**Hand-over after the visit: travel motor for a wheel and track drive builder**

The customer builds travel gearboxes for mobile machines and needs a variable displacement axial piston motor to bolt on. He wants strong pull on slopes and fast travel on the flat, without a shift gearbox. 3,000 a year.

**Performance**
- At least 750 N·m at 350 bar, either direction. Pressure spikes reach 400 bar.
- At the same oil flow, fastest travel needs at least four times the shaft speed of full pull.
- 2,500 rpm at full pull, 4,000 rpm in fast travel.
- It runs fast by itself and goes to more torque when working pressure passes a value we can set between 150 and 300 bar. A 25 bar pilot signal must force full torque.
- The full change takes 0.5 to 1.5 s.
- Both ends of the range can be trimmed, to match left and right drives.
- The gearbox has the parking brake. The motor never holds a hanging load.

**Fit**
- Flange ISO 3019-2: 180 mm pilot, four M16 bolts on a 224 mm circle. The gearbox is open inside the pilot bore for 65 mm.
- Hub DIN 5480, 45 x 2 x 30° x 21, gripping from 75 to 110 mm past the flange face.
- Hoses: two SAE J518 code 62, 1¼ in; case drain M26 x 1.5; pilot M14 x 1.5; bearing flush M18 x 1.5.
- Room 520 long with shaft, 250 wide, 400 high. Under 85 kg.

**Surroundings**
- Outdoors, mud and wash-down. Mineral oil from -20 to 80 °C, case pressure up to 3 bar.
- The shaft seal must be changeable without opening the rest.
- It ships with its openings closed.

Mid-priced: he compares quotes, but a stranded machine costs him more than the motor.

## Design

**What the wheel asks of the shaft**

Without losses, 750 N·m at 350 bar needs 2π x 750 / 35 MPa = 135 cm³ a turn. Allowing 10% for friction makes it 150, so I take 160 cm³. Spikes reach 400 bar, so every pressure wall and the shaft must stand 400 bar, where the torque is 160 cm³ x 40 MPa / 2π = 1,019 N·m. Four times the speed at equal flow means 40 cm³ or less at the fast end.

**Bend the axis or tilt a plate**

The plain layout is a straight cylinder block with pistons sliding on a tilted plate. Such a plate works to about 18°. For a 43 mm stroke its pistons would sit on a circle of 43 / tan 18° = 132 mm, which makes the block about 173 mm across. At 400 bar each piston would also be pushed sideways with 21.2 x tan 18° = 6.9 kN, and that friction is worst when the machine starts to pull.

I bend the axis instead. Seven 26 mm pistons have ball heads in the shaft's disc on a 98 mm circle, and the block swivels to 26°. The stroke is 98 x sin 26° = 43 mm, and 7 x 531 mm² x 43 mm gives 160 cm³. The block is 134 mm across. At 5° the displacement is 32 cm³, a ratio of 5.

**Carrying the block round**

Bevel gears could drive the block, but they mesh at one angle only. I let the pistons do it: their shanks taper by 2.1° and lean on the bore walls in turn. The bores sit on a 93 mm circle, midway between 98 mm and 98 x cos 26° = 88 mm, so a piston leans only about 2°. The price is a block that lags the shaft by up to 1.4°. A ball-ended centre pin keeps the block on the pivot, and its spring presses the block onto its port face with about 330 N until oil pressure takes over.

**Swivelling on a curved track**

A yoke on trunnions would have (250 - 134) / 2 = 58 mm a side for its arms, bearings and walls, and the working oil would have to pass through turning joints at up to 400 bar.

So the block runs on a lens plate, whose back slides in a track of 142 mm radius in the end housing. The track's axis passes through the centre ball. Oil enters through slots in two narrow rails and passes through the lens into kidney ports. Lands of 2.5 mm on the running face let the oil film carry an estimated 85 to 90% of the load, still to be tested. Six drained pads outside the lands steady the block.

The joint between the housings is tilted 13°, so the lens swings 8° one way from the middle and 13° the other. A stepped stroking piston, 40 and 28 mm, moves it 48.3 mm through a 25 mm pin. At 400 bar it pushes with (1,257 - 616) mm² x 40 MPa = 25.6 kN.

Two M16 screws stop the lens and trim both ends of the range. With a screw backed out, the stroking piston itself stops at 3° or 26.4°.

**A control that waits for the load**

A spring straight on the stroking piston would have to balance 616 mm² x 20 MPa = 12.3 kN at 200 bar. A small spool needs far less. Two check valves pick the higher working pressure. It always acts on the 28 mm end and holds the fast setting. It also lifts the spool by a step between 13.6 and 14 mm diameter, 8.7 mm² in area. A spring of about 44 N/mm, compressed 4 mm at mid-lift, balances 200 bar. One turn of the setting screw is 1.5 mm, or 75 bar.

The spool then feeds the 40 mm end through a 1 mm orifice. Pilot oil acts on the whole stem, about 145 mm². With the spring set for 300 bar, full lift takes 305 N, or 21 bar.

**Taking the thrust out**

On average 3.5 pistons push at once: 74 kN along the block, or 67 kN along the shaft and 33 kN across it. Thrust is twice the side load, so the large bearing is a steep taper roller bearing, 65 x 140 x 36, against a 24 mm web in the housing. A 60 x 110 bearing and an M60 lock nut locate the shaft the other way. In the 39.6 mm relief behind the spline, 1,019 N·m gives 84 MPa of shear. Four pistons push the end housing off with 85 kN, on average under 11 kN for each of eight M12 screws. They push off centre, so the worst screw is still to be worked out.

**Making 3,000 a year**

- **Housings and bottom cover:** sand-cast ductile iron with 1.5° draft, then machined. A core forms the swivel room. The end housing is GJS-600, its track induction-hardened and ground.
- **Shaft and lens:** forged, machined, nitrided and ground. A hob would cut the spline fastest, but our shop has none for 30° flanks, so a 2 mm ball mill traces it. That is slow, and buying a hob is still to be costed.
- **Block:** turned and bored from GJS-600, nitrided, honed and lapped.
- **Pistons, pins, spool and sleeve:** turned from bar, hardened and ground, with run-outs for the wheel.
- **Retainer plate:** laser-cut, milled, nitrided and ground.
- **Caps, nuts and seal carrier:** turned.
- **Port covers, gaskets and nameplate:** cut with dies.

Bearings, seals, standard screws, plugs, check cartridges and the orifice are bought. The lip seal and the O-rings are FKM.

**Order of assembly**

1. Press the bearing cups into the housing and the large cone onto the shaft.
2. Pass the pistons and centre pin through the retainer, spring on the rings, and screw the retainer to the disc.
3. Pass the shaft in from the rear. Fit the small cone, nut, seal carrier and circlip.
4. Add the centre spring and the block.
5. Fit the stroking piston, pin and lens to the end housing, then close the joint.
6. Add the bottom cover, check valves, control, stop screws and plugs.
7. Fit port covers, transit plugs, spline net and tag.

**Check against the brief**

- **Torque:** not shown yet. 160 cm³ at 350 bar gives 891 N·m, or 800 with a guessed 10% loss, against 750. The loss is to be tested, also at starting; beyond about 16% the motor needs more displacement.
- **Spikes of 400 bar:** to be tested.
- **Speed ratio:** met, sin 26° / sin 5° = 5 against 4.
- **2,500 and 4,000 rpm:** to be tested. The seal lip runs at 10.5 m/s at 4,000 rpm.
- **Set pressure:** met by calculation, about 100 to 350 bar against 150 to 300.
- **Pilot signal:** to be tested. By calculation it takes 21 bar at the highest setting asked for, or 24 bar with 3 bar in the case, which leaves only 1 bar for friction and spring scatter. If that is too little, the spool needs a smaller step and a softer spring.
- **Time to change:** to be tested; estimate 0.7 s.
- **Trim at both ends:** met, by the M16 screws, out to 3° and 26.4°.
- **Size:** met with port covers on, 465 x 224 x 360 mm in 520 x 250 x 400. Hose flanges get 25 mm a side; whether the hoses must fit in the 250 mm too is to be asked of the customer.
- **Mass:** met, 75 kg against 85.
- **Flange, spline and hose ports:** met. The nose takes 57 of the 65 mm, and the full spline runs from 72 to 110 mm.
- **Seal change:** met. The carrier comes out forward after its circlip.
- **Case pressure:** the lip seal is rated 5 bar; 3 bar at 4,000 rpm is to be tested.
- **Cold start at -20 °C and wash-down:** to be tested.
- **Closed for shipping:** met.
- **Price:** not costed.

Weak spots to settle before release, and one limit of use:
- The sharpest corner in the lens sees an estimated 400 MPa at 400 bar, and the meeting of port and supply slot in the end housing about 260 MPa. The lens corners have no radius in the model yet and need one. Both need a fatigue test.
- The small plugs are rated at exactly 400 bar, with nothing in hand above the spikes. Plugs with a higher rating must be found.
- Bearing life over the customer's duty is not yet worked out. He must give us his loads and hours.
- The control rests at smallest displacement, so this motor must not go on a winch.

design.py (build123d, millimetres) builds the pieces and their assembly, and ends with product, the parts list, where each made piece names the folder of its shop programs. Its other words: bodies: what moves as one, the first standing still; joins: how the copies of a body hold; joints: a tree, each at 0 in the pose drawn; holds_by: the pair that keeps a setting, or hand, or load; flexible: thin and springy; stops: copies that meet at the end of a range; loops: pins that close a linkage; couples: gears, screws, belts and cables; springs: their two ends; order: each copy with the way it comes from, and how far; show: about six seconds of the product at work; stands: false if it is held, hung or bolted down; mounted: what a wall, door or bench holds; along: threaded on before the wire is fixed; part_of: the larger machine; in_place: wound, tied or threaded where it sits; yearly: how many are made in a year; spec: the ratings, loads, sizes and flows of such a product. Part 1 of 2:

FILE: design.py
import math
from functools import cache

from build123d import *


# Rotary group, 160 cm3 a turn. Lengths run from the pivot, the centre of the middle ball.
PISTONS, BORE, SOCKET_CIRCLE, BORE_CIRCLE = 7, 26, 98, 93
MIN_ANGLE, MAX_ANGLE, RATED_BAR = 5, 26, 400
TILT = MAX_ANGLE / 2  # of the joint face
AXIS_HEIGHT = 202
PLAY, TIGHT, EDGE_BREAK = 0.04, 0.02, 0.5
BALL, NECK, OIL_HOLE = 29, 15, 4
PISTON_LENGTH, CROWN, TAPER_START, TAPER = 72, 4.5, 23, 2.1
RING_WIDTH, RING_WALL, RING_GAP, RING_GROOVE, RING_SPRING = 1.4, 0.75, 0.8, 1.5, 0.2
RING_PLACES = (PISTON_LENGTH - 1.4, PISTON_LENGTH + 1.4)
DISC, DISC_THICK, RETAINER_D, RETAINER_THICK, RETAINER_CIRCLE, RETAINER_HOLE = 136, 24, 135, 5.8, 114, 6.6
BLOCK_D, BLOCK_FRONT, BORE_FLOOR, BLOCK_SHOULDER, BLOCK_VENT = 134, 44, 100, 106, 10
CENTRE_PIN, CENTRE_PIN_END, SPRING_POCKET, POCKET_FLOOR = 24, 86, 17.5, 56
CENTRE_SPRING = dict(wire=3, outer=17, active_coils=9, free_length=54, fitted_length=BORE_FLOOR - POCKET_FLOOR)
BORE_LEAD, SOCKET_MOUTH, SOCKET_RELIEF = (28, 30), (30, 3), (6, 15.5)  # the cone that closes the rings, and the run-outs for the lap
DOME_APEX, DOME_RADIUS, DOME_D, TRACK_RADIUS = 109, 250, 104, 142
LENS_D, LENS_WIDTH, LENS_LENGTH, LENS_FRONT = 138, 108, 120, 116
LENS_END_RADIUS, LENS_END_Z = 45, 133  # the rounded ends meet the flat tips of the stop screws along a line
KIDNEY_RADIUS, KIDNEY_WIDTH, KIDNEY_ARC, KIDNEY_FLOOR = 34, 13, 116, 121
PORT_ARC, PORT_FLOOR, PORT_DRILL, PORT_SLANT, PORT_DEPTH = 18, 98, 12, 28, 24  # the block's kidney ports
SUPPLY_X, SUPPLY_WIDTH, RECESS_LENGTH, RECESS_FLOOR = 31, 12, 70, 136
PASSAGE_END, PASSAGE_FLOOR, LENS_WEB = 30, 120, 14
DOME_LAND, RAIL_LAND = 2.5, 3  # so narrow that the oil film lifts block and lens less than the pistons press them down
PAD_GROOVE, THRUST_PADS = 3, 6  # drained pads outside the lands keep the block from tipping
HUB_FLOOR, HUB_DRAIN, HUB_DRAIN_X, RAIL_HEIGHT, LENS_PLAY = 112, 5, 18, 2, 0.12

# Shaft and bearings
BIG_BEARING = dict(bore=65, od=140, width=36, cone=33, cup=23, angle=28.8, lean=24.8, rollers=16)  # ISO 355, 31313
SMALL_BEARING = dict(bore=60, od=110, width=29.75, cone=28, cup=24, angle=14.9, lean=13.1, rollers=19)  # ISO 355, 32212
WEB_REAR, WEB_FRONT, WEB_BORE, CAGE_ROOM, CAGE_DEPTH = DISC_THICK + BIG_BEARING["width"], 84, 100, 114, 5
NUT_SEAT, NUT_D, NUT_THICK = WEB_FRONT + SMALL_BEARING["width"], 80, 16
SEAL_BORE, SEAL_OD, SEAL_WIDTH = 50, 72, 8  # DIN 3760
CARRIER_D, CARRIER_SEAT, CARRIER_THICK, CARRIER_LIP, CARRIER_HOLE, PULLER_X = 115, 131, 12, 3.5, 56, 45
CLIP_SEAT, CLIP_GROOVE, CLIP_THICK, CLIP_SLOT = CARRIER_SEAT + CARRIER_THICK, 119, 4, 4.15  # DIN 472
CARRIER_MOUTH, CARRIER_LEAD = CARRIER_D + 2, 3  # ISO 3601-2 lead-in cones of 18 degrees for the O-ring, at the mouth and behind the circlip groove
SHAFT_COLLAR, SPLINE_START, SHAFT_END = 154, 166, 208
SPLINE_MODULE, SPLINE_TEETH, SPLINE_ANGLE, SPLINE_SHIFT, SPLINE_TIP, SPLINE_ROOT = 2, 21, 30, 0.2, 44.6, 39.8  # DIN 5480 W45 x 2
SPLINE_PLAY, SPLINE_FILLET = 0.05, 1  # a sliding fit in a 9H hub, whose tips stay on the involute

# Housing
FLANGE_FACE, FLANGE_THICK, FLANGE_WIDTH, FLANGE_CORNER, FLANGE_EDGE = 96, 22, 208, 22, 2
PILOT, PILOT_LENGTH, PILOT_LEAD, BOLT_CIRCLE, BOLT_HOLE = 180, 10, 1.5, 224, 18  # ISO 3019-2
NOSE_END, NOSE_ROOT, NOSE_TAPER = 153, 174, 15
BODY_RADIUS, ROOM_RADIUS, PAD_TOP, PAD_WIDTH, BAND_SIDE, BAND_WIDTH = 91, 73, 96, 57, 99, 46
RELIEF_RADII, FLUTE_RADII, RELIEF_LENGTH = (30, 20), (23, 17), 65  # room behind the flange bolts and the lifting holes
COLLAR_ROOT, COLLAR_FRONT, JOINT = 58, 88, 121
COLLAR_OUTLINE = [(0, 121, 0), (44, 119.5, 60), (79, 109, 12), (BAND_SIDE + 1, 52, 40)]  # a quarter: x, y, corner radius
ROOT_OUTLINE = [(0, 100, 0), (26, 99, 30), (61, 85, 35), (88, 30, 30)]
LIFT_X, LIFT_Z, LIFT_THREAD = 60, 91, 12
DRAIN_Y, LOWER_DRAIN, DRAIN_SEAT, FLUSH_Y, FLUSH_SEAT, FLUSH_BOSS = 18, 35, 94, 79, 97, 32
FLUSH_DEPTH, FLUSH_SLANT, FLUSH_LENGTH = 16, 33, 58
PLATE_Y, PLATE_SIZE, PLATE_CORNER, PLATE_THICK, PLATE_SEAT, RIVET_GRID, RIVET_HOLE = -36, (46, 32), 3, 0.5, 95, (40, 26), 2.2
PLATE_RECESS = (PLATE_SIZE[0] + 1, PLATE_SIZE[1] + 1)
STOP_Y, STOP_Z, STOP_LEAN, STOP_BOSS, STOP_RAMP, BOSS_TAPER, BOSS_RIDGE = 126, 91, 25, 43, 40, 8, 2
DRAFT, BLEND, SPOT_HEIGHT = 1.5, 4, 12

# Stop screws
STOP_THREAD, STOP_TIP, STOP_EDGE, STOP_NOSE, STOP_LENGTH = 16, 13.4, 0.4, 9, 80
STOP_NUT_FLATS, STOP_NUT_HEIGHT, STOP_CAP_FLATS, STOP_CAP_HEIGHT = 30, 10, 24, 34
WASHER = 1.5  # DIN 7603 sealing rings
DRIVER_SLOT = (2.5, 2.5)

# End housing: y runs up the joint face, z rearward from the pivot
LUG_REAR, BOSS_REAR, REAR = 156, 195, 224
TOWER_WIDTH, TOWER_END, BRIDGE_WIDTH, BRIDGE_HEIGHT, BOSS_HEIGHT = 92, 120, 172, 84, 96
PORT_FACE, PORT_Z, PORT_BORE, PORT_BOLTS = 100, 166, 32, (31.8, 66.7)  # SAE J518 1 1/4 in, code 62
PORT_COVER, COVER_CORNER, COVER_SHEET, GASKET, M14_HOLE, M14_SPOT = (53, 94), 10, 2, 1, 15, 26
SUPPLY_SLOT, PIN_SLOT, PIN_SLOT_WIDTH = (-26, 5), (-46, 38), 27
PORT_END, PORT_BLEND, SUPPLY_BLEND = 29, 8, 5  # ports and supply slots end in round floors, against fatigue under the working pressure
STROKE_Z, LARGE_BORE, SMALL_BORE, BORE_STEP = 174, 40, 28, -51
LARGE_LEAD, SMALL_LEAD = (LARGE_BORE + 2, 20), (SMALL_BORE + 2, 20)  # ISO 7425-1 lead-in cones
STROKER_TOP, STROKER_NOSE, STROKER_STEP, STROKER_END = 97, 24, -20, -88  # without stop screws, nose and step end the swivel at 3 and 26.4 degrees
GLIDE_PLACES, GLIDE_WIDTH, GLIDE_DEPTH, GLIDE_FREE = (88, -82), 3.2, 3.75, 4.3  # ISO 7425-1 groove, and the seal's free height
PIN_D, PIN_NECK, PIN_BALL_Z, PIN_LENGTH, WAIST_WIDTH, WAIST_RADIUS = 25, 20, 130, 59, 10, 13
GALLERY, RETURN_SLANT, CHECK_X, DOWEL_X = 34, 30, 55, 90
DOWEL, DOWEL_DEPTH, DOWEL_SLOT = 8, 10, 10  # one dowel locates in a hole; the other, in a slot that points at it, only stops turning
CHECK_SEAT, CHECK_SIDE_PORT, CHECK_STEP, CHECK_DEPTH = REAR - 2, 17, 19.5, 29
CHECK_MOUTH, CHECK_LEAD = (20.6, 15), (14.8, 20)  # the O-ring cone of SAE J1926, and the lead-in for the nose seal
KEY_AT = (34, 14)  # a dowel lets control housing and bottom cover go on one way only
JOINT_SCREWS = [(i * x, j * y) for x, y in ((63, 96), (81, 65)) for i in (-1, 1) for j in (-1, 1)]
SCREW_SEAT = LUG_REAR - 10
CORD, GROOVE_WIDTH, GROOVE_DEPTH = 2.5, 3.2, 2  # O-rings
JOINT_RING, COVER_RING, CONTROL_RING, COVER_RING_Y = (155, 60), (40, 22), (48.5, 0), 11  # across and straight length
SMALL_CORD, SMALL_RECESS = 2, (11, 1.55)

# Control housing and bottom cover: z runs out from their seats
CONTROL_SIZE, CONTROL_HEIGHT, CONTROL_CORNER, CONTROL_SCREWS = (89, 95), 53, 13, (62, 69)
CONTROL_SEAT, SPARE_BOSS, SPARE_BOSS_X = CONTROL_HEIGHT - 2, 20, 32
SIDE_PAD, SIDE_PAD_Y, SIDE_PAD_LENGTH, SIDE_PAD_HEIGHT = 53, -5, 42, 42
PILOT_Y, PILOT_Z, PILOT_SEAT, REAR_SEAT, SIDE_SEAT = -5, 14, 42.5, 45.5, 50
COVER_THICK, COVER_SEAT, CHANNEL = 25, 23, (8, 4)
SLEEVE_D, SLEEVE_FLOOR, SLEEVE_FOOT, SLEEVE_SEAT, SLEEVE_TOP, SLEEVE_FLANGE, SLEEVE_WAIST = 22, 6, 7, 32, 37, 26, 19
SIGNAL_Z, FEED_Z, METER_Z, SPILL_Z, SLEEVE_HOLE, SLEEVE_GROOVE = 11, 20, 26.5, 34.5, 2.5, 3
SLEEVE_RELIEF, HONE_RELIEF = (21.4, 1), 14.6
SLEEVE_TIGHT, SPOOL_PLAY = 0.03, 0.03  # pressing the sleeve in closes the play to about 0.015
LAND_D, STEM_D = 14, 13.6  # pilot oil on the stem has 17 times the area of working oil on the step
SPOOL_FOOT, SPOOL_NECK, SPOOL_SPIGOT, LAND_LENGTH, STEM_TOP, SPOOL_LIFT = 8, 9, 6, 2.6, FEED_Z - SLEEVE_GROOVE / 2, 2
SPOOL_BORE, SPOOL_HOLE, SPOOL_JET, LEAK_Z = 3, 1.5, 0.6, 11.5  # the hollow spool drains stem leakage, pilot room and spring room
SPOOL_GROOVES = [(12, LEAK_Z, 2), (13, 14, 0.5), (13, 15.5, 0.5)]  # root, place and width of the leakage groove and two balancing grooves
SEAT_Z, SEAT_D, SEAT_THICK, SEAT_HEIGHT = SLEEVE_TOP, 22, 2, 6
CONTROL_SPRING = dict(wire=2.5, outer=14, active_coils=6, free_length=30.5, fitted_length=27.5)
GLAND_THREAD, GLAND_TOP = 30, CONTROL_SEAT + 1.5  # it stands proud and centres the sealing ring
LOCK_FLATS, LOCK_SEAT, LOCK_HEIGHT = 36, CONTROL_SEAT + 2, 6
SETTER_THREAD, SETTER_FOOT, SETTER_TOP, SETTER_POCKET = 20, 44, 71, 15
SPRING_TOP = SEAT_Z + SEAT_THICK + CONTROL_SPRING["fitted_length"]
CAP_FLATS, CAP_HEIGHT, CAP_SKIRT = 30, 18, (29.5, 10)

# Shipping pieces
TAG_SIZE, TAG_THICK, TAG_AT, TAG_TURN = (113, 75), 0.5, (-8, 61), -20
TAG_EYE, EYE_D, TAG_WINDOW, WINDOW_SIZE, WINDOW_CORNER = (-52, -7), 4, (49, -18), (7, 7), 2
NET_LENGTH, NET_WALL, NET_MESHES, TIE_WIDTH, TIE_THICK = 46, 1, 16, 2.5, 1

UP, DOWN = (Align.CENTER, Align.CENTER, Align.MIN), (Align.CENTER, Align.CENTER, Align.MAX)
COARSE = {6: 1, 8: 1.25, 12: 1.75, 14: 2, 16: 2}


def sin(a):
    return math.sin(math.radians(a))


def cos(a):
    return math.cos(math.radians(a))


def tan(a):
    return math.tan(math.radians(a))


def leg(hypotenuse, other):
    return math.sqrt(hypotenuse**2 - other**2)


def grid(size):
    return [(i * size[0] / 2, j * size[1] / 2) for i, j in ((1, 1), (-1, 1), (-1, -1), (1, -1))]


def circle(d, n=PISTONS, start=90):
    return [(d / 2 * cos(start + 360 * k / n), d / 2 * sin(start + 360 * k / n)) for k in range(n)]


def swung(angle):
    """The frame whose z runs rearward from the pivot, this far below the shaft's line."""
    return Rot(90 + angle, 0, 0)


def facing(at, way):
    return Plane(at, z_dir=way).location


def dome(r):
    """Where the running face of block and lens lies at this radius."""
    return DOME_APEX + DOME_RADIUS - leg(DOME_RADIUS, r)


def hole(mouths, d, depth, **more):
    """Holes that run down -z from their mouths; spot and countersink are diameters, lead the diameter and half angle of an entry cone, blend the radius round the floor."""
    return dict(mouths=mouths, d=d, depth=depth, **more)


def tapped(mouths, tap, tap_depth, depth, pitch=None, **more):
    pitch = pitch or COARSE[tap]
    return hole(mouths, round(tap - pitch, 1), depth, tap=tap, pitch=pitch, tap_depth=tap_depth, **more)


FLANGE_PLANE, JOINT_PLANE = Plane.XZ.offset(-FLANGE_FACE), Plane(swung(TILT)).offset(JOINT)
STOPS = [swung(TILT) * Rot(0, 0, a) * Pos(0, STOP_Y, STOP_Z) * Rot(-90 - STOP_LEAN, 0, 0) for a in (0, 180)]
DRAINS = [Pos(0, DRAIN_Y, DRAIN_SEAT), swung(MAX_ANGLE) * Pos(0, -DRAIN_SEAT, LOWER_DRAIN) * Rot(90, 0, 0)]
FLUSH = Pos(0, FLUSH_Y, FLUSH_SEAT)
FLUSH_WAY = facing((0, FLUSH_Y, FLUSH_SEAT - FLUSH_DEPTH + 1), (0, cos(FLUSH_SLANT), -sin(FLUSH_SLANT))) * Pos(0, 0, FLUSH_LENGTH)
RIVETS = [Pos(x, PLATE_Y + y, PLATE_SEAT) for x, y in grid(RIVET_GRID)]
HOUSING_HOLES = [
    hole([facing((x, FLANGE_FACE, z), (0, 1, 0)) for x, z in circle(BOLT_CIRCLE, 4, 45)], BOLT_HOLE, 26, countersink=BOLT_HOLE + 2 * EDGE_BREAK),
    tapped([facing((x, FLANGE_FACE, LIFT_Z), (0, 1, 0)) for x in (-LIFT_X, LIFT_X)], LIFT_THREAD, 27, 30, countersink=LIFT_THREAD + 2 * EDGE_BREAK),
    tapped(STOPS, STOP_THREAD, 38, 42, spot=STOP_BOSS + 1),
    tapped(DRAINS, 26, 26, 29, 1.5, spot=33),
    tapped([FLUSH], 18, 13, FLUSH_DEPTH, 1.5, spot=26),  # bearing flush
    hole([FLUSH_WAY], 6, FLUSH_LENGTH),  # takes it to the shaft seal, from where it passes both bearings
    hole([FLUSH * Pos(0, 0, -FLUSH_DEPTH)], 3, 33),  # with the port plugged, the small bearing pumps its oil round this way
    hole(RIVETS, 2, 6),
    tapped([swung(TILT) * Pos(x, y, JOINT) for x, y in JOINT_SCREWS], 12, 23, 27),
    hole([swung(TILT) * Pos(x, 0, JOINT) for x in (-DOWEL_X, DOWEL_X)], DOWEL, 12, ream=True),
]

PORTS = [Pos(s * PORT_FACE, 0, PORT_Z) * Rot(0, s * 90, 0) for s in (1, -1)]
TOP, BOTTOM = (Pos(0, s * TOWER_END, STROKE_Z) * Rot(-s * 90, 0, 0) for s in (1, -1))
END_FACES = [Plane(place) for place in (*PORTS, TOP, BOTTOM, Pos(0, 0, JOINT))]
CHECKS = [Pos(x, 0, CHECK_SEAT) for x in (CHECK_X, -CHECK_X)]
CROSS = facing((BRIDGE_WIDTH / 2 - 3, 0, CHECK_SEAT - CHECK_SIDE_PORT), (1, 0, 0))
KEYS = [end * Pos(*KEY_AT) for end in (TOP, BOTTOM)]
STROKE_BORES = [hole([TOP], LARGE_BORE, TOWER_END - BORE_STEP, lead=LARGE_LEAD),
                hole([TOP * Pos(0, 0, BORE_STEP - TOWER_END)], SMALL_BORE, TOWER_END + BORE_STEP + 1, lead=SMALL_LEAD)]
PORT_HOLES = hole(PORTS, PORT_BORE, PORT_FACE - PORT_END, blend=PORT_BLEND)
END_HOLES = [
    tapped([port * Pos(x, y) for port in PORTS for x, y in grid(PORT_BOLTS)], 14, 21, 26),
    tapped([end * Pos(x, y) for end in (TOP, BOTTOM) for x, y in grid(CONTROL_SCREWS)], 14, 27, 32),
    hole([Pos(x, y, SCREW_SEAT) for x, y in JOINT_SCREWS], 13.5, 27, spot=20),
    hole([facing((-DOWEL_X, 0, JOINT), (0, 0, -1))], DOWEL, DOWEL_DEPTH, ream=True),
    hole(KEYS, DOWEL, 12, ream=True),
    tapped(CHECKS, 19.05, 15, CHECK_STEP, 1.588, spot=30, lead=CHECK_MOUTH),  # size 08 cavities, 3/4-16 UNF
    hole([check * Pos(0, 0, -CHECK_STEP) for check in CHECKS], 12.7, CHECK_DEPTH - CHECK_STEP, ream=True, lead=CHECK_LEAD),
    hole(CHECKS, 8, REAR - PORT_Z - 10),
    tapped([CROSS], 10, 10, 12, 1, spot=18),
    hole([TOP * Pos(0, GALLERY) * Rot(RETURN_SLANT, 0, 0) * Pos(0, 0, -2)], 5, 42, spot=6),  # control oil back to the case; the drill starts on a spot face inside the O-ring
]
GALLERIES = [hole([CROSS], 4, CROSS.position.X + CHECK_X), hole([TOP * Pos(0, -GALLERY)], 6, 2 * TOWER_END + 1)]  # from both checks to both covers

GAUGE = Pos(0, -GALLERY, CONTROL_SEAT)
FEED = Pos(0, -REAR_SEAT, FEED_Z) * Rot(90, 0, 0)
METER = Pos(SIDE_SEAT, 0, METER_Z) * Rot(0, 90, 0)
PILOT_PORT = Pos(-PILOT_SEAT, PILOT_Y, PILOT_Z) * Rot(0, -90, 0)
ORIFICE = Pos(17, 0, 0) * Rot(180, 0, 0)
KEY_HOLE = hole([Pos(*KEY_AT) * Rot(180, 0, 0)], 8.5, 10)
SPILL = facing((0, GALLERY, 0), (0, GALLERY - SLEEVE_FLANGE / 2, -SLEEVE_SEAT))
CONTROL_HOLES = {
    "screws": hole([Pos(x, y, CONTROL_SEAT) for x, y in grid(CONTROL_SCREWS)], M14_HOLE, CONTROL_SEAT, spot=M14_SPOT),
    "gland": tapped([Pos(0, 0, CONTROL_SEAT)], GLAND_THREAD, 16.5, CONTROL_SEAT - SLEEVE_SEAT, 1.5, spot=43),
    "sleeve": hole([Pos(0, 0, SLEEVE_SEAT)], SLEEVE_D, SLEEVE_SEAT - SLEEVE_FLOOR, ream=True),
    "gauge port": tapped([GAUGE], 10, 10, 12, 1, spot=21),
    "gallery": hole([GAUGE], 4.5, CONTROL_SEAT),
    "feed plug": tapped([FEED], 10, 10, 12, 1, spot=18),
    "feed": hole([FEED], 3.5, REAR_SEAT - SLEEVE_D / 2 + 1),
    "meter plug": tapped([METER], 10, 10, 20, 1, spot=18),
    "meter": hole([METER], 4, SIDE_SEAT - SLEEVE_D / 2 + 1),
    "pilot port": tapped([PILOT_PORT], 14, 12, 15, 1.5, spot=25),  # ISO 9974-1, wide spot face
    "pilot": hole([Pos(0, 0, SIGNAL_Z - PILOT_Z) * PILOT_PORT], 4, PILOT_SEAT - 7),
    "orifice": tapped([ORIFICE], 6, 9, 11),
    "riser": hole([ORIFICE], 3, METER_Z),
    "spill": hole([SPILL], 3, 40),
    "dowel": KEY_HOLE,
}
COVER_HOLES = hole([Pos(x, y, COVER_SEAT) for x, y in grid(CONTROL_SCREWS)], M14_HOLE, COVER_SEAT, spot=M14_SPOT)
RETAINER_SCREWS = circle(RETAINER_CIRCLE, start=270)
SOCKETS = [(0, 0), *circle(SOCKET_CIRCLE, start=270)]
SOCKET_PLACES = [Pos(x, y) * Rot(180, 0, 0) for x, y in SOCKETS]
SHAFT_HOLES = {
    "socket mouths": hole(SOCKET_PLACES, *SOCKET_MOUTH),
    "socket reliefs": hole(SOCKET_PLACES, *SOCKET_RELIEF),
    "retainer": tapped([Rot(180, 0, 0) * Pos(x, y) for x, y in RETAINER_SCREWS], 6, 12, 15),
    "centre": tapped([Pos(0, 0, SHAFT_END)], 16, 32, 38),  # the M16 of DIN 332, without its 60 degree cone
}
PULLER_HOLES = tapped([Pos(x, 0, CARRIER_THICK) for x in (-PULLER_X, PULLER_X)], 6, 7.5, 9.5)
STROKER_HOLES = {
    "plug head": hole([Pos(0, 0, STROKER_TOP)], 15, 5),
    "plug": tapped([Pos(0, 0, STROKER_TOP)], 10, 15, 66, 1),
    "set screw": tapped([Pos(0, 0, STROKER_TOP)], 8, 88, 90.5),
    "pin": hole([facing((0, LARGE_BORE / 2, 0), (0, 1, 0))], PIN_D, LARGE_BORE),
}


def lead_depth(h):
    return (h["lead"][0] - h.get("tap", h["d"])) / 2 / tan(h["lead"][1])


def drill(*holes):
    """Cuts holes, threads, spot faces, countersinks and entry cones in the part that is being built."""
    cutters = []
    for h in holes:
        steps = [(h["d"], h["depth"], 1), (h.get("tap"), h.get("tap_depth"), 1), (h.get("spot"), 0, SPOT_HEIGHT)]
        with BuildPart(mode=Mode.PRIVATE) as cutter:
            for d, depth, above in steps:
                if d:
                    with Locations((0, 0, -depth)):
                        Cylinder(d / 2, depth + above, align=UP)
            if "blend" in h:
                fillet(cutter.edges().group_by(Axis.Z)[0], h["blend"])
            if "lead" in h:
                Cone(h.get("tap", h["d"]) / 2, h["lead"][0] / 2, lead_depth(h), align=DOWN)
            if "countersink" in h:
                Cone(0, h["countersink"] / 2, h["countersink"] / 2, align=DOWN)
        cutters += [mouth * cutter.part for mouth in h["mouths"]]
    add(cutters, mode=Mode.SUBTRACT)


def half_section(*points):
    """A face to revolve about z, through (r, z); a third value is the radius of the arc that leads there."""
    with BuildSketch(Plane.XZ) as section:
        with BuildLine():
            for a, b in zip(points, points[1:] + points[:1]):
                RadiusArc(a[:2], b[:2], -b[2]) if len(b) > 2 else Line(a[:2], b)
        make_face()
    return section.sketch


def quartered(quarter, inset=0):
    """An outline with two lines of symmetry and rounded corners."""
    half = quarter + [(x, -y, r) for x, y, r in quarter[::-1]]
    corners = half + [(-x, y, r) for x, y, r in half[-2:0:-1]]
    with BuildSketch() as outline:
        Polygon(*[c[:2] for c in corners[::-1]], align=None)
        for x, y, r in corners:
            if r:
                fillet(outline.vertices().sort_by_distance((x, y))[0], r)
        if inset:
            offset(amount=-inset, kind=Kind.INTERSECTION)
    return outline.sketch


def pad(size, corner, foot, top, edge, stock=0):
    """A cast block with draft, round corners and a rounded top edge; the stock lies under its foot."""
    with BuildPart() as block:
        for z in (foot - stock, top):
            less = (z - foot) * tan(DRAFT)
            with BuildSketch(Plane.XY.offset(z)):
                RectangleRounded(size[0] - 2 * less, size[1] - 2 * less, corner - less)
        loft(ruled=True)
        fillet(block.edges().group_by(Axis.Z)[-1], edge)
    return block.part


def hexagon(flats, foot, top):
    """Six flats on a round whose upper edge is turned off at 30 degrees."""
    with BuildPart() as bar:
        with BuildSketch(Plane.XY.offset(foot)):
            RegularPolygon(flats / 2, 6, major_radius=False)
        extrude(amount=top - foot)
        revolve(half_section((0, foot), *hexagon_profile(flats, foot, top), (0, top)), mode=Mode.INTERSECT)
    return bar.part


def hexagon_profile(flats, foot, top):
    corners = round(1.1 * flats) / 2
    return [(corners, foot), (corners, top - (corners - flats / 2 + 0.5) * tan(30)), (flats / 2 - 0.5, top)]


def race(across, straight, width):
    """The plan of an O-ring groove: a ring, or one with two straight sides along y."""
    with BuildSketch() as plan:
        for d, mode in ((across + width, Mode.ADD), (across - width, Mode.SUBTRACT)):
            SlotCenterToCenter(straight, d, rotation=90, mode=mode) if straight else Circle(d / 2, mode=mode)
    return plan.sketch


def kidneys(arc, count, start):
    """Curved slots on the port circle; the arc runs between the centres of their ends."""
    with BuildSketch() as slots:
        for k in range(count):
            with BuildLine(mode=Mode.PRIVATE):
                middle = CenterArc((0, 0), KIDNEY_RADIUS, start + 360 * k / count - arc / 2, arc)
            SlotArc(middle, KIDNEY_WIDTH)
    return slots.sketch


def stretch(radius, z):
    """Half the straight side of a section that clears this radius at every swivel angle."""
    return radius / cos(TILT) - radius + z * tan(TILT)


def body_section(straight):
    """The barrel with its two pads and two side bands."""
    top, band = PAD_TOP + straight, BAND_WIDTH / 2 + straight
    with BuildSketch() as section:
        SlotCenterToCenter(2 * straight, 2 * BODY_RADIUS, rotation=90) if straight else Circle(BODY_RADIUS)
        add(quartered([(0, top, 0), (PAD_WIDTH / 2, top - PAD_WIDTH / 2 * tan(DRAFT), 0), (PAD_WIDTH / 2 + 8, top - 20, 0)]))
        add(quartered([(0, band + BAND_SIDE * tan(20), 0), (BAND_SIDE, band, 0)]))
        fillet([v for v in section.vertices() if abs(v.X) > 1], BLEND)
    return section.sketch


def hollows(part):
    """The sharp inside corners of a solid."""
    found, beside = [], {}
    for face in part.faces():
        for edge in face.edges():
            beside.setdefault(edge, []).append((face, edge))
    for sides in beside.values():
        if len(sides) == 2:
            (one, edge), (other, _) = sides
            if one.normal_at(edge @ 0.5).cross(other.normal_at(edge @ 0.5)).dot(edge % 0.5) < -0.05:
                found.append(edge)
    return ShapeList(found)


def rims(part, *planes):
    """The outlines of the machined faces that lie in these planes."""
    faces = [face for plane in planes for face in part.faces().filter_by(plane) if plane.contains(face.center(), 0.001)]
    return list(dict.fromkeys(edge for face in faces for edge in face.outer_wire().edges()))


def flange_outline():
    half = FLANGE_WIDTH / 2
    return quartered([(0, half, 0), (half, half * (1 - tan(2)), FLANGE_CORNER)])


def flange_slab():
    """The square flange, with draft to both sides of the parting at x = 0."""
    with BuildPart() as slab:
        extrude(Plane.XZ.offset(-FLANGE_FACE) * flange_outline(), 2 * FLANGE_THICK)
        split(bisect_by=Plane.YZ)
        split(bisect_by=Plane((FLANGE_WIDTH / 2, FLANGE_FACE - FLANGE_THICK, 0), z_dir=(-sin(1), cos(1), 0)))
        fillet(slab.faces().sort_by(Axis.Y)[0].edges().filter_by_position(Axis.X, 1, FLANGE_WIDTH), FLANGE_EDGE)
        mirror(about=Plane.YZ)
    return slab.part


def nose_radius(y):
    return NOSE_ROOT / 2 - (y - FLANGE_FACE) * tan(NOSE_TAPER)


PILOT_END = FLANGE_FACE + PILOT_LENGTH
NOSE_PROFILE = [(PILOT / 2, FLANGE_FACE), (PILOT / 2, PILOT_END - PILOT_LEAD), (PILOT / 2 - PILOT_LEAD, PILOT_END), (nose_radius(PILOT_END), PILOT_END),
                (nose_radius(NOSE_END - 2.7), NOSE_END - 2.7), (nose_radius(NOSE_END) - 2.9, NOSE_END, BLEND)]


def stop_boss():
    """A round boss that runs out in a ramp; its ridged top is spot-faced."""
    with BuildPart() as boss:
        with BuildSketch(Plane.XY.offset(BOSS_RIDGE)):
            with Locations((0, STOP_RAMP / 2)):
                SlotCenterToCenter(STOP_RAMP, STOP_BOSS - 2 * BOSS_RIDGE * tan(BOSS_TAPER), rotation=90)
        extrude(amount=-STOP_BOSS / 2 - BOSS_RIDGE, taper=-BOSS_TAPER)
        for side in (-DRAFT, DRAFT):
            split(bisect_by=Plane(Pos(0, 0, BOSS_RIDGE - 0.1) * Rot(0, side, 0)), keep=Keep.BOTTOM)
    return boss.part


@cache
def housing_outside():
    end = Plane(swung(TILT))
    rearward = Axis(end.origin, end.z_dir)
    with BuildPart() as collar:
        loft([end.offset(z) * quartered(q) for z, q in ((COLLAR_ROOT, ROOT_OUTLINE), (COLLAR_FRONT, COLLAR_OUTLINE), (JOINT, COLLAR_OUTLINE))], ruled=True)
        fillet(collar.edges().filter_by_position(rearward, COLLAR_FRONT - 0.1, COLLAR_FRONT + 0.1), 10)
    with BuildPart() as outside:
        loft([Plane.XZ.offset(5 - FLANGE_FACE) * body_section(0), *[end.offset(z) * body_section(stretch(PAD_TOP, z)) for z in (0, COLLAR_FRONT + 5)]], ruled=True)
        with Locations(*[facing((x, FLANGE_FACE - FLANGE_THICK, z), (0, -1, 0)) for x, z in circle(BOLT_CIRCLE, 4, 45)]):
            Cone(*RELIEF_RADII, 2 * RELIEF_LENGTH, mode=Mode.SUBTRACT)
        with Locations(*[facing((x, FLANGE_FACE - FLANGE_THICK, LIFT_Z), (0, -1, 0)) for x in (-LIFT_X, LIFT_X)]):
            Cone(*FLUTE_RADII, 2 * RELIEF_LENGTH, mode=Mode.SUBTRACT)
        add(flange_slab())
        fillet(hollows(outside.part).filter_by_position(Axis.Y, WEB_REAR, FLANGE_FACE), BLEND)
        add(collar.part)
        fillet(hollows(outside.part).filter_by_position(rearward, COLLAR_ROOT / 2, JOINT), BLEND - 1)
        with Locations(*STOPS):
            add(stop_boss())
        split(bisect_by=end.offset(JOINT), keep=Keep.BOTTOM)
        fillet(hollows(outside.part).filter_by_position(rearward, COLLAR_ROOT / 2, JOINT), BLEND - 1)
        with Locations((0, FLUSH_Y, BODY_RADIUS)):
            Cylinder(FLUSH_BOSS / 2, FLANGE_WIDTH / 2 - 1 - BODY_RADIUS, align=UP)
        revolve(Rot(-90, 0, 0) * half_section((0, FLANGE_FACE), *NOSE_PROFILE, (0, NOSE_END)), Axis.Y)
    return outside.part


def housing_room(rear):
    """The cored room in which the block swivels."""
    end = Plane(swung(TILT))
    with BuildPart() as room:
        with BuildSketch(Plane.XZ.offset(BIG_BEARING["cup"] + 1 - WEB_REAR)):
            SlotCenterToCenter(1, 2 * ROOM_RADIUS, rotation=90)
        for z in (0, rear):
            with BuildSketch(end.offset(z)):
                SlotCenterToCenter(2 * stretch(ROOM_RADIUS, z), 2 * ROOM_RADIUS, rotation=90)
        loft(ruled=True)
    return room.part


BIG_CUP, SMALL_CUP = BIG_BEARING["od"] / 2 - TIGHT, SMALL_BEARING["od"] / 2 - TIGHT  # N7 seats
HOUSING_BORE = [(BIG_CUP, DISC_THICK), (BIG_CUP, WEB_REAR), (CAGE_ROOM / 2, WEB_REAR), (CAGE_ROOM / 2, WEB_REAR + CAGE_DEPTH),
                (WEB_BORE / 2, WEB_REAR + CAGE_DEPTH), (WEB_BORE / 2, WEB_FRONT), (SMALL_CUP, WEB_FRONT), (SMALL_CUP, CARRIER_SEAT), (CARRIER_D / 2, CARRIER_SEAT),
                (CARRIER_D / 2, CLIP_SEAT - CARRIER_LEAD), (CARRIER_MOUTH / 2, CLIP_SEAT), (CARRIER_D / 2, CLIP_SEAT + CLIP_THICK), (CARRIER_D / 2, NOSE_END - CARRIER_LEAD), (CARRIER_MOUTH / 2, NOSE_END)]
CLIP_SECTION = [(CARRIER_D / 2 - 1, CLIP_SEAT), (CLIP_GROOVE / 2, CLIP_SEAT), (CLIP_GROOVE / 2, CLIP_SEAT + CLIP_SLOT), (CARRIER_D / 2 - 1, CLIP_SEAT + CLIP_SLOT)]


def make_housing():
    with BuildPart() as joint_chamfer:
        extrude(JOINT_PLANE * quartered(COLLAR_OUTLINE, -EDGE_BREAK), -3 * EDGE_BREAK)
        loft([JOINT_PLANE.offset(-z) * quartered(COLLAR_OUTLINE, EDGE_BREAK - z) for z in (0, 3 * EDGE_BREAK)], ruled=True, mode=Mode.SUBTRACT)
    with BuildPart() as housing:
        add(housing_outside())
        chamfer(rims(housing.part, FLANGE_PLANE), EDGE_BREAK)
        add(joint_chamfer.part, mode=Mode.SUBTRACT)
        add(housing_room(JOINT + 1), mode=Mode.SUBTRACT)
        for section in (half_section((0, DISC_THICK), *HOUSING_BORE, (0, NOSE_END)), half_section(*CLIP_SECTION)):
            revolve(Rot(-90, 0, 0) * section, Axis.Y, mode=Mode.SUBTRACT)
        with BuildSketch(Plane((0, PLATE_Y, PLATE_SEAT))):
            RectangleRounded(*PLATE_RECESS, PLATE_CORNER)
        extrude(amount=3, mode=Mode.SUBTRACT)
        drill(*HOUSING_HOLES)
        ears = housing.faces().filter_by(GeomType.PLANE).filter_by_position(Axis.Y, FLANGE_FACE - FLANGE_THICK - 1, FLANGE_FACE - FLANGE_THICK)
        chamfer([edge for ear in ears for mouth in ear.inner_wires() for edge in mouth.edges()], EDGE_BREAK)
        inside_corners = hollows(housing.part)
        for stop in STOPS:  # the rims of their spot faces
            level = housing.edges().filter_by_position(Axis(stop.position, way(stop)), -EDGE_BREAK, BOSS_RIDGE)
            chamfer([edge for edge in level if edge not in inside_corners and abs((edge @ 0.5 - stop.position).length - STOP_BOSS / 2) < 1], EDGE_BREAK)
    return housing.part


def end_outside(stock=0):
    """Flange, stroking tower, port bosses and rear bridge; the machined faces are cut back from it."""
    with BuildPart() as outside:
        loft([Pos(0, 0, z) * quartered(COLLAR_OUTLINE, (z - JOINT) * tan(DRAFT)) for z in (JOINT - stock, LUG_REAR)], ruled=True)
        fillet(outside.edges().group_by(Axis.Z)[-1], 2)
        add(pad((TOWER_WIDTH, 2 * TOWER_END + 14), 6, JOINT, REAR, 2, stock))
        add(pad((2 * PORT_FACE + 12, BOSS_HEIGHT + 2), 6, JOINT, BOSS_REAR, 2, stock))
        add(pad((BRIDGE_WIDTH + 4, BRIDGE_HEIGHT + 4), 14, JOINT, REAR, 6, stock))
        fillet(hollows(outside.part), BLEND - 1)
    return outside.part


RAILS = [(x - SUPPLY_WIDTH / 2 - RAIL_LAND, x + SUPPLY_WIDTH / 2 + RAIL_LAND) for x in (-SUPPLY_X, SUPPLY_X)]
GUTTERS = [(-LENS_WIDTH / 2, RAILS[0][0]), (RAILS[0][1], RAILS[1][0]), (RAILS[1][1], LENS_WIDTH / 2)]  # drain the rails and the pin slot to the case
END_SLOTS = [*[(x, SUPPLY_WIDTH, *SUPPLY_SLOT, PORT_Z) for x in (-SUPPLY_X, SUPPLY_X)], (0, PIN_SLOT_WIDTH, *PIN_SLOT, STROKE_Z)]


def make_end_housing():
    with BuildPart() as end:
        add(end_outside())
        Box(2 * PORT_FACE, 2 * TOWER_END, 2 * REAR + 2, mode=Mode.INTERSECT)
        chamfer(rims(end.part, *END_FACES), EDGE_BREAK)
        Cylinder(TRACK_RADIUS, LENS_WIDTH, rotation=(0, 90, 0), mode=Mode.SUBTRACT)  # the slideway
        for left, right in GUTTERS:
            with BuildSketch(Plane.YZ.offset(left)):
                Circle(TRACK_RADIUS + RAIL_HEIGHT)
            extrude(amount=right - left, mode=Mode.SUBTRACT)
        for x, width, low, high, floor in END_SLOTS:
            with BuildSketch(Plane((x, (low + high) / 2, JOINT))):
                SlotOverall(high - low, width, rotation=90)
            extrude(amount=floor - JOINT, mode=Mode.SUBTRACT)
        fillet(rims(end.part, Plane.XY.offset(PORT_Z)), SUPPLY_BLEND)
        extrude(Pos(0, 0, JOINT) * race(*JOINT_RING, GROOVE_WIDTH), GROOVE_DEPTH, mode=Mode.SUBTRACT)
        with BuildSketch(Plane((DOWEL_X, 0, JOINT))):
            SlotOverall(DOWEL_SLOT, DOWEL)
        extrude(amount=DOWEL_DEPTH, mode=Mode.SUBTRACT)
        drill(*STROKE_BORES, PORT_HOLES, *END_HOLES, *GALLERIES)
    return end.part


def control_outside(stock=0):
    with BuildPart() as outside:
        add(pad(CONTROL_SIZE, CONTROL_CORNER, 0, CONTROL_HEIGHT, 1.5, stock))
        with Locations((SIDE_PAD / 2, SIDE_PAD_Y)):
            add(pad((SIDE_PAD, SIDE_PAD_LENGTH), 6, 0, SIDE_PAD_HEIGHT, 3, stock))
        with Locations((SPARE_BOSS_X, 0, CONTROL_HEIGHT)):
            Cone(SPARE_BOSS / 2 - 0.5, SPARE_BOSS / 2 - 1, 3, align=UP)
        fillet(outside.edges().group_by(Axis.Z)[-1], 1.5)
    return outside.part


def make_control_housing():
    with BuildPart() as control:
        add(control_outside())
        extrude(race(*CONTROL_RING, GROOVE_WIDTH), GROOVE_DEPTH, mode=Mode.SUBTRACT)
        with Locations((0, GALLERY), (0, -GALLERY)):
            Cylinder(SMALL_RECESS[0] / 2, SMALL_RECESS[1], align=UP, mode=Mode.SUBTRACT)
        drill(*CONTROL_HOLES.values())
    return control.part


def make_bottom_cover():
    with BuildPart() as cover:
        add(pad(CONTROL_SIZE, CONTROL_CORNER, 0, COVER_THICK, 1.5))
        extrude(Pos(0, COVER_RING_Y) * race(*COVER_RING, GROOVE_WIDTH), GROOVE_DEPTH, mode=Mode.SUBTRACT)
        with BuildSketch():  # leads the gallery's oil under the stroking piston
            SlotCenterPoint((0, GALLERY / 2), (0, GALLERY), CHANNEL[0])
        extrude(amount=CHANNEL[1], mode=Mode.SUBTRACT)
        drill(COVER_HOLES, KEY_HOLE)
    return cover.part


BIG_SEAT, SMALL_SEAT = (BIG_BEARING["bore"] + TIGHT) / 2, (SMALL_BEARING["bore"] + TIGHT) / 2
NUT_THREAD, THREAD_END = SMALL_BEARING["bore"], CARRIER_SEAT - 1
SHAFT_PROFILE = [(DISC / 2 - 1, 0), (DISC / 2, 1), (DISC / 2, DISC_THICK - 7), (DISC / 2 - 4, DISC_THICK - 3), (BIG_SEAT + 12, DISC_THICK - 3), (BIG_SEAT + 9, DISC_THICK),
                 (BIG_SEAT + 1.5, DISC_THICK), (BIG_SEAT, DISC_THICK + 1.5, -1.5), (BIG_SEAT, WEB_REAR), (SMALL_SEAT, WEB_REAR + 8), (SMALL_SEAT, NUT_SEAT - 6),
                 (NUT_THREAD / 2, NUT_SEAT - 5), (NUT_THREAD / 2, THREAD_END - 1.5), (NUT_THREAD / 2 - 1.5, THREAD_END), (SEAL_BORE / 2 + 1, THREAD_END), (SEAL_BORE / 2, THREAD_END + 1, -1),
                 (SEAL_BORE / 2, SHAFT_COLLAR - 4), (SEAL_BORE / 2 - 1.8, SHAFT_COLLAR), (SPLINE_ROOT / 2 + 2.4, SHAFT_COLLAR), (SPLINE_ROOT / 2 - 0.1, SHAFT_COLLAR + 2.5, -2.5),
                 (SPLINE_ROOT / 2 - 0.1, SPLINE_START - 3), (SPLINE_TIP / 2, SPLINE_START + 2), (SPLINE_TIP / 2, SHAFT_END - 2), (SPLINE_TIP / 2 - 2, SHAFT_END)]


def half_tooth(r):
    """Half the angle that a spline tooth spans at this radius."""
    pitch = SPLINE_MODULE * SPLINE_TEETH / 2
    thick = SPLINE_MODULE * (math.pi / 2 + 2 * SPLINE_SHIFT * tan(SPLINE_ANGLE)) - SPLINE_PLAY
    slope = math.degrees(math.acos(pitch * cos(SPLINE_ANGLE) / r))
    return math.degrees(thick / 2 / pitch + tan(SPLINE_ANGLE) - tan(slope)) + slope - SPLINE_ANGLE


def spline_outline():
    flank = [(r * cos(half_tooth(r)), r * sin(half_tooth(r))) for r in (SPLINE_ROOT / 2 - 0.05, (SPLINE_ROOT + SPLINE_TIP) / 4, SPLINE_TIP / 2 + 0.05)]
    with BuildSketch() as tooth:
        with BuildLine():
            left, right = ThreePointArc(*flank), ThreePointArc(*[(x, -y) for x, y in flank])
            Line(left @ 0, right @ 0)
            Line(left @ 1, right @ 1)
        make_face()
    with BuildSketch() as gaps:
        Circle(SPLINE_TIP / 2 + 1)
        Circle(SPLINE_ROOT / 2, mode=Mode.SUBTRACT)
        with PolarLocations(0, SPLINE_TEETH):
            add(tooth.sketch, mode=Mode.SUBTRACT)
        fillet(gaps.vertices().sort_by_distance((0, 0))[:2 * SPLINE_TEETH], SPLINE_FILLET)
    return gaps.sketch


def make_drive_shaft():
    with BuildPart() as shaft:
        revolve(half_section((0, 0), *SHAFT_PROFILE, (0, SHAFT_END)))
        extrude(Pos(0, 0, SHAFT_END) * spline_outline(), SHAFT_END - SPLINE_START + 3, dir=(0, 0, -1), mode=Mode.SUBTRACT)
        with Locations(*SOCKETS):
            Sphere(BALL / 2, mode=Mode.SUBTRACT)
        drill(*SHAFT_HOLES.values())
    return shaft.part


def make_retainer_plate():
    with BuildPart() as plate:
        Cylinder(RETAINER_D / 2, RETAINER_THICK, align=UP)
        with Locations((0, 0), *circle(SOCKET_CIRCLE)):
            Sphere(BALL / 2 + PLAY, mode=Mode.SUBTRACT)
        with Locations(*RETAINER_SCREWS):
            Hole(RETAINER_HOLE / 2)
    return plate.part


BALL_R, HEAD_R = (BALL - PLAY) / 2, (BORE - 0.2) / 2
BALL_HEAD = [(3, -leg(BALL_R, 3)), (BALL_R, 0, BALL_R), (NECK / 2 + 2, leg(BALL_R, NECK / 2 + 2), BALL_R), (NECK / 2, 15, -5), (NECK / 2, 16)]
PISTON_PROFILE = [*BALL_HEAD, (BORE / 2 - 0.05 - (PISTON_LENGTH - TAPER_START) * tan(TAPER), TAPER_START), (HEAD_R, RING_PLACES[0]), (HEAD_R, RING_PLACES[1]),
                  (HEAD_R - 0.15, PISTON_LENGTH + CROWN - 0.5), (HEAD_R - 0.65, PISTON_LENGTH + CROWN)]
RING_R, RING_ROOT = (BORE + RING_SPRING) / 2, BORE / 2 - RING_WALL - 0.1  # the ring is drawn free; the bore closes it


def make_piston():
    with BuildPart() as piston:
        revolve(half_section((0, BALL_HEAD[0][1]), *PISTON_PROFILE, (0, PISTON_LENGTH + CROWN)))
        with Locations(*[(0, 0, z - RING_GROOVE / 2) for z in RING_PLACES]):
            add(make_ring(2 * RING_ROOT, BALL, RING_GROOVE), mode=Mode.SUBTRACT)
        Hole(OIL_HOLE / 2)
    return piston.part


RING_FACE = [(RING_R - 0.03, -RING_WIDTH / 2), (RING_R - 0.03, RING_WIDTH / 2, 8)]


def make_piston_ring():
    with BuildPart() as ring:
        revolve(half_section((RING_R - RING_WALL, -RING_WIDTH / 2), *RING_FACE, (RING_R - RING_WALL, RING_WIDTH / 2)))
        with Locations((RING_R, 0)):
            Box(4 * RING_WALL, RING_GAP, 2 * RING_WIDTH, mode=Mode.SUBTRACT)
    return ring.part


SHANK_R = (CENTRE_PIN - PLAY) / 2
CENTRE_PIN_PROFILE = [*BALL_HEAD, (SHANK_R, TAPER_START + 5), (SHANK_R, CENTRE_PIN_END - 2), (SHANK_R - 0.8, CENTRE_PIN_END)]


def make_centre_pin():
    with BuildPart() as pin:
        revolve(half_section((0, BALL_HEAD[0][1]), *CENTRE_PIN_PROFILE, (0, CENTRE_PIN_END)))
        with Locations((0, 0, CENTRE_PIN_END)):
            CounterBoreHole(OIL_HOLE / 2, SPRING_POCKET / 2, CENTRE_PIN_END - POCKET_FLOOR)
    return pin.part


BLOCK_REAR = dome(DOME_D / 2)
BLOCK_PROFILE = [(BLOCK_D / 2 - 2, BLOCK_FRONT), (BLOCK_D / 2, BLOCK_FRONT + 2), (BLOCK_D / 2, BLOCK_SHOULDER), (DOME_D / 2 + 4, BLOCK_REAR)]
BLOCK_PORTS = hole([Rot(0, 0, 360 * k / PISTONS) * Pos(0, KIDNEY_RADIUS, dome(KIDNEY_RADIUS)) * Rot(PORT_SLANT, 0, 0) * Pos(0, 0, 3) for k in range(PISTONS)], PORT_DRILL, PORT_DEPTH + 3)
CYLINDERS = hole([Pos(x, y, BLOCK_FRONT) * Rot(180, 0, 0) for x, y in circle(BORE_CIRCLE)], BORE, BORE_FLOOR - BLOCK_FRONT, lead=BORE_LEAD)


def make_cylinder_block():
    with BuildPart() as block:
        revolve(half_section((0, BLOCK_FRONT), *BLOCK_PROFILE, (DOME_D / 2, BLOCK_REAR), (0, DOME_APEX, -DOME_RADIUS)))
        Cylinder(CENTRE_PIN / 2, BORE_FLOOR, align=UP, mode=Mode.SUBTRACT)
        drill(CYLINDERS, hole([Pos(0, 0, BLOCK_REAR)], BLOCK_VENT, 20))
        extrude(Pos(0, 0, PORT_FLOOR) * kidneys(PORT_ARC, PISTONS, 90), BLOCK_REAR - PORT_FLOOR, dir=(0, 0, 1), mode=Mode.SUBTRACT)
        drill(BLOCK_PORTS)
    return block.part


DOME_INNER, DOME_OUTER = (KIDNEY_RADIUS + side * (KIDNEY_WIDTH / 2 + DOME_LAND) for side in (-1, 1))
LENS_FACE = [(DOME_INNER, dome(DOME_INNER)), (DOME_D / 2, BLOCK_REAR, DOME_RADIUS), (DOME_D / 2 + 1.5, LENS_FRONT), (LENS_D / 2, LENS_FRONT)]
LENS_SLOTS = [(-RECESS_LENGTH / 2, RECESS_LENGTH / 2, RECESS_FLOOR),  # from, to and floor; a web between the two passages ties the outer wall in
              (-PASSAGE_END, -LENS_WEB / 2, PASSAGE_FLOOR), (LENS_WEB / 2, PASSAGE_END, PASSAGE_FLOOR)]
HUB_DRAINS = hole([Pos(x, 0, TRACK_RADIUS) for x in (-HUB_DRAIN_X, HUB_DRAIN_X)], HUB_DRAIN, TRACK_RADIUS - HUB_FLOOR + 1)


def make_lens_plate():  # it works either way round
    with BuildPart() as lens:
        revolve(half_section((0, HUB_FLOOR), (DOME_INNER, HUB_FLOOR), *LENS_FACE, (LENS_D / 2, TRACK_RADIUS + 1), (0, TRACK_RADIUS + 1)))
        with BuildSketch(Plane.YZ):
            with Locations((0, LENS_END_Z)):
                SlotOverall(LENS_LENGTH, 2 * LENS_END_RADIUS)
            Circle(TRACK_RADIUS, mode=Mode.INTERSECT)
        extrude(amount=LENS_WIDTH / 2 - LENS_PLAY, both=True, mode=Mode.INTERSECT)
        with BuildSketch(Plane.XY.offset(LENS_FRONT)):
            Circle(DOME_OUTER + PAD_GROOVE)
            with PolarLocations(DOME_D / 2, THRUST_PADS, 90):
                Rectangle(DOME_D / 4, PAD_GROOVE)
            Circle(DOME_OUTER, mode=Mode.SUBTRACT)
        extrude(amount=DOME_APEX - LENS_FRONT, mode=Mode.SUBTRACT)
        extrude(Pos(0, 0, DOME_APEX) * kidneys(KIDNEY_ARC, 2, 0), KIDNEY_FLOOR - DOME_APEX, dir=(0, 0, 1), mode=Mode.SUBTRACT)
        for low, high, floor in LENS_SLOTS:
            with BuildSketch(Plane((0, (low + high) / 2, floor))):
                with GridLocations(2 * SUPPLY_X, 0, 2, 1):
                    SlotOverall(high - low, SUPPLY_WIDTH, rotation=90)
            extrude(amount=TRACK_RADIUS, mode=Mode.SUBTRACT)
        drill(hole([Pos(0, 0, TRACK_RADIUS)], PIN_D, TRACK_RADIUS), HUB_DRAINS)
    return lens.part


LARGE_R, SMALL_R = (LARGE_BORE - PLAY) / 2, (SMALL_BORE - PLAY) / 2
STROKER_PROFILE = [(SMALL_R - 1, STROKER_END), (SMALL_R, STROKER_END + 2), (SMALL_R, STROKER_STEP - 1), (SMALL_R + 1, STROKER_STEP, -1), (LARGE_R - 1, STROKER_STEP),
                   (LARGE_R, STROKER_STEP + 2), (LARGE_R, STROKER_TOP - 4), (LARGE_R - 1, STROKER_TOP - 2), (STROKER_NOSE / 2, STROKER_TOP)]

def make_stroking_piston():
    with BuildPart() as piston:
        revolve(half_section((0, STROKER_END), *STROKER_PROFILE, (0, STROKER_TOP)))
        for bore, z in zip((LARGE_BORE, SMALL_BORE), GLIDE_PLACES):
            with Locations((0, 0, z - GLIDE_WIDTH / 2)):
                add(make_ring(bore - 2 * GLIDE_DEPTH, bore + 1, GLIDE_WIDTH), mode=Mode.SUBTRACT)
        drill(*STROKER_HOLES.values())
    return piston.part


PIN_R, WAIST_Z = (PIN_D - PLAY) / 2, STROKE_Z - PIN_BALL_Z
PIN_PROFILE = [(leg(PIN_R, 6), -6), (PIN_R, 0, PIN_R), (leg(PIN_R, 6), 6, PIN_R), (PIN_NECK / 2, 9.5, -7), (PIN_NECK / 2, 11), (PIN_R, 22, -26),
               (PIN_R, WAIST_Z - WAIST_WIDTH / 2), (PIN_R, WAIST_Z + WAIST_WIDTH / 2, -WAIST_RADIUS), (PIN_R, PIN_LENGTH - 2), (PIN_R - 1, PIN_LENGTH)]
SET_SCREW_TIP = PIN_R + leg(WAIST_RADIUS, WAIST_WIDTH / 2) - leg(WAIST_RADIUS, 3.4)  # its rim bears on both flanks of the waist


def make_positioning_pin():
    with BuildPart() as pin:
        revolve(half_section((0, PIN_PROFILE[0][1]), *PIN_PROFILE, (0, PIN_LENGTH)))
    return pin.part


CARRIER_R, SEAL_FLOOR = (CARRIER_D - 2 * PLAY) / 2, CARRIER_THICK - CARRIER_LIP
CARRIER_PROFILE = [(CARRIER_R - 0.5, 0), (CARRIER_R, 0.5), (CARRIER_R, CARRIER_THICK)]
CARRIER_BORE = [(SEAL_OD / 2 + 0.3, 0), (SEAL_OD / 2, 1), (SEAL_OD / 2, SEAL_FLOOR), (CARRIER_HOLE / 2, SEAL_FLOOR), (CARRIER_HOLE / 2, CARRIER_THICK)]


def make_seal_carrier():
    with BuildPart() as carrier:
        revolve(half_section(*CARRIER_PROFILE, *CARRIER_BORE[::-1]))
        with Locations((0, 0, (CARRIER_THICK - GROOVE_WIDTH) / 2)):
            add(make_ring(CARRIER_D - 2 * GROOVE_DEPTH, CARRIER_D, GROOVE_WIDTH), mode=Mode.SUBTRACT)
        drill(PULLER_HOLES)
    return carrier.part


SLEEVE_R = (SLEEVE_D + SLEEVE_TIGHT) / 2
SLEEVE_PROFILE = [(SLEEVE_WAIST / 2, SLEEVE_FOOT), (SLEEVE_WAIST / 2, SIGNAL_Z - 1), (SLEEVE_R, SIGNAL_Z + 2), (SLEEVE_R, SLEEVE_SEAT), (SLEEVE_FLANGE / 2, SLEEVE_SEAT), (SLEEVE_FLANGE / 2, SLEEVE_TOP)]
SLEEVE_HOLES = hole([facing((r, 0, z), (1, 0, 0)) for r, z in ((SLEEVE_WAIST / 2, FEED_Z), (SLEEVE_WAIST / 2, METER_Z), (SLEEVE_FLANGE / 2, SPILL_Z))], SLEEVE_HOLE, SLEEVE_FLANGE + 1, ream=True)


def make_control_sleeve():
    with BuildPart() as sleeve:
        revolve(half_section((0, SLEEVE_FOOT), *SLEEVE_PROFILE, (0, SLEEVE_TOP)))
        with Locations(*[(0, 0, z - SLEEVE_GROOVE / 2) for z in (FEED_Z, METER_Z)]):
            add(make_ring(SLEEVE_WAIST, SLEEVE_FLANGE, SLEEVE_GROOVE), mode=Mode.SUBTRACT)
        with Locations((0, 0, SLEEVE_SEAT - SLEEVE_RELIEF[1])):
            add(make_ring(SLEEVE_RELIEF[0], SLEEVE_FLANGE, SLEEVE_RELIEF[1]), mode=Mode.SUBTRACT)
        with Locations((0, 0, SLEEVE_TOP)):
            CounterBoreHole(STEM_D / 2, LAND_D / 2, SLEEVE_TOP - STEM_TOP)
        with Locations((0, 0, FEED_Z)):
            Cylinder(HONE_RELIEF / 2, SLEEVE_GROOVE, mode=Mode.SUBTRACT)
        drill(SLEEVE_HOLES)
    return sleeve.part


LAND_R, STEM_R, SPIGOT_R = (LAND_D - SPOOL_PLAY) / 2, (STEM_D - SPOOL_PLAY) / 2, (SPOOL_SPIGOT + TIGHT) / 2
LAND_FOOT = METER_Z - (LAND_LENGTH + SPOOL_LIFT) / 2
SPOOL_PROFILE = [(STEM_R - 0.3, SPOOL_FOOT), (STEM_R, SPOOL_FOOT + 0.5), (STEM_R, STEM_TOP), (SPOOL_NECK / 2, STEM_TOP), (SPOOL_NECK / 2, LAND_FOOT), (LAND_R, LAND_FOOT),
                 (LAND_R, LAND_FOOT + LAND_LENGTH), (SPOOL_NECK / 2, LAND_FOOT + LAND_LENGTH), (SPOOL_NECK / 2, SEAT_Z), (SPIGOT_R, SEAT_Z), (SPIGOT_R, SEAT_Z + SEAT_HEIGHT)]
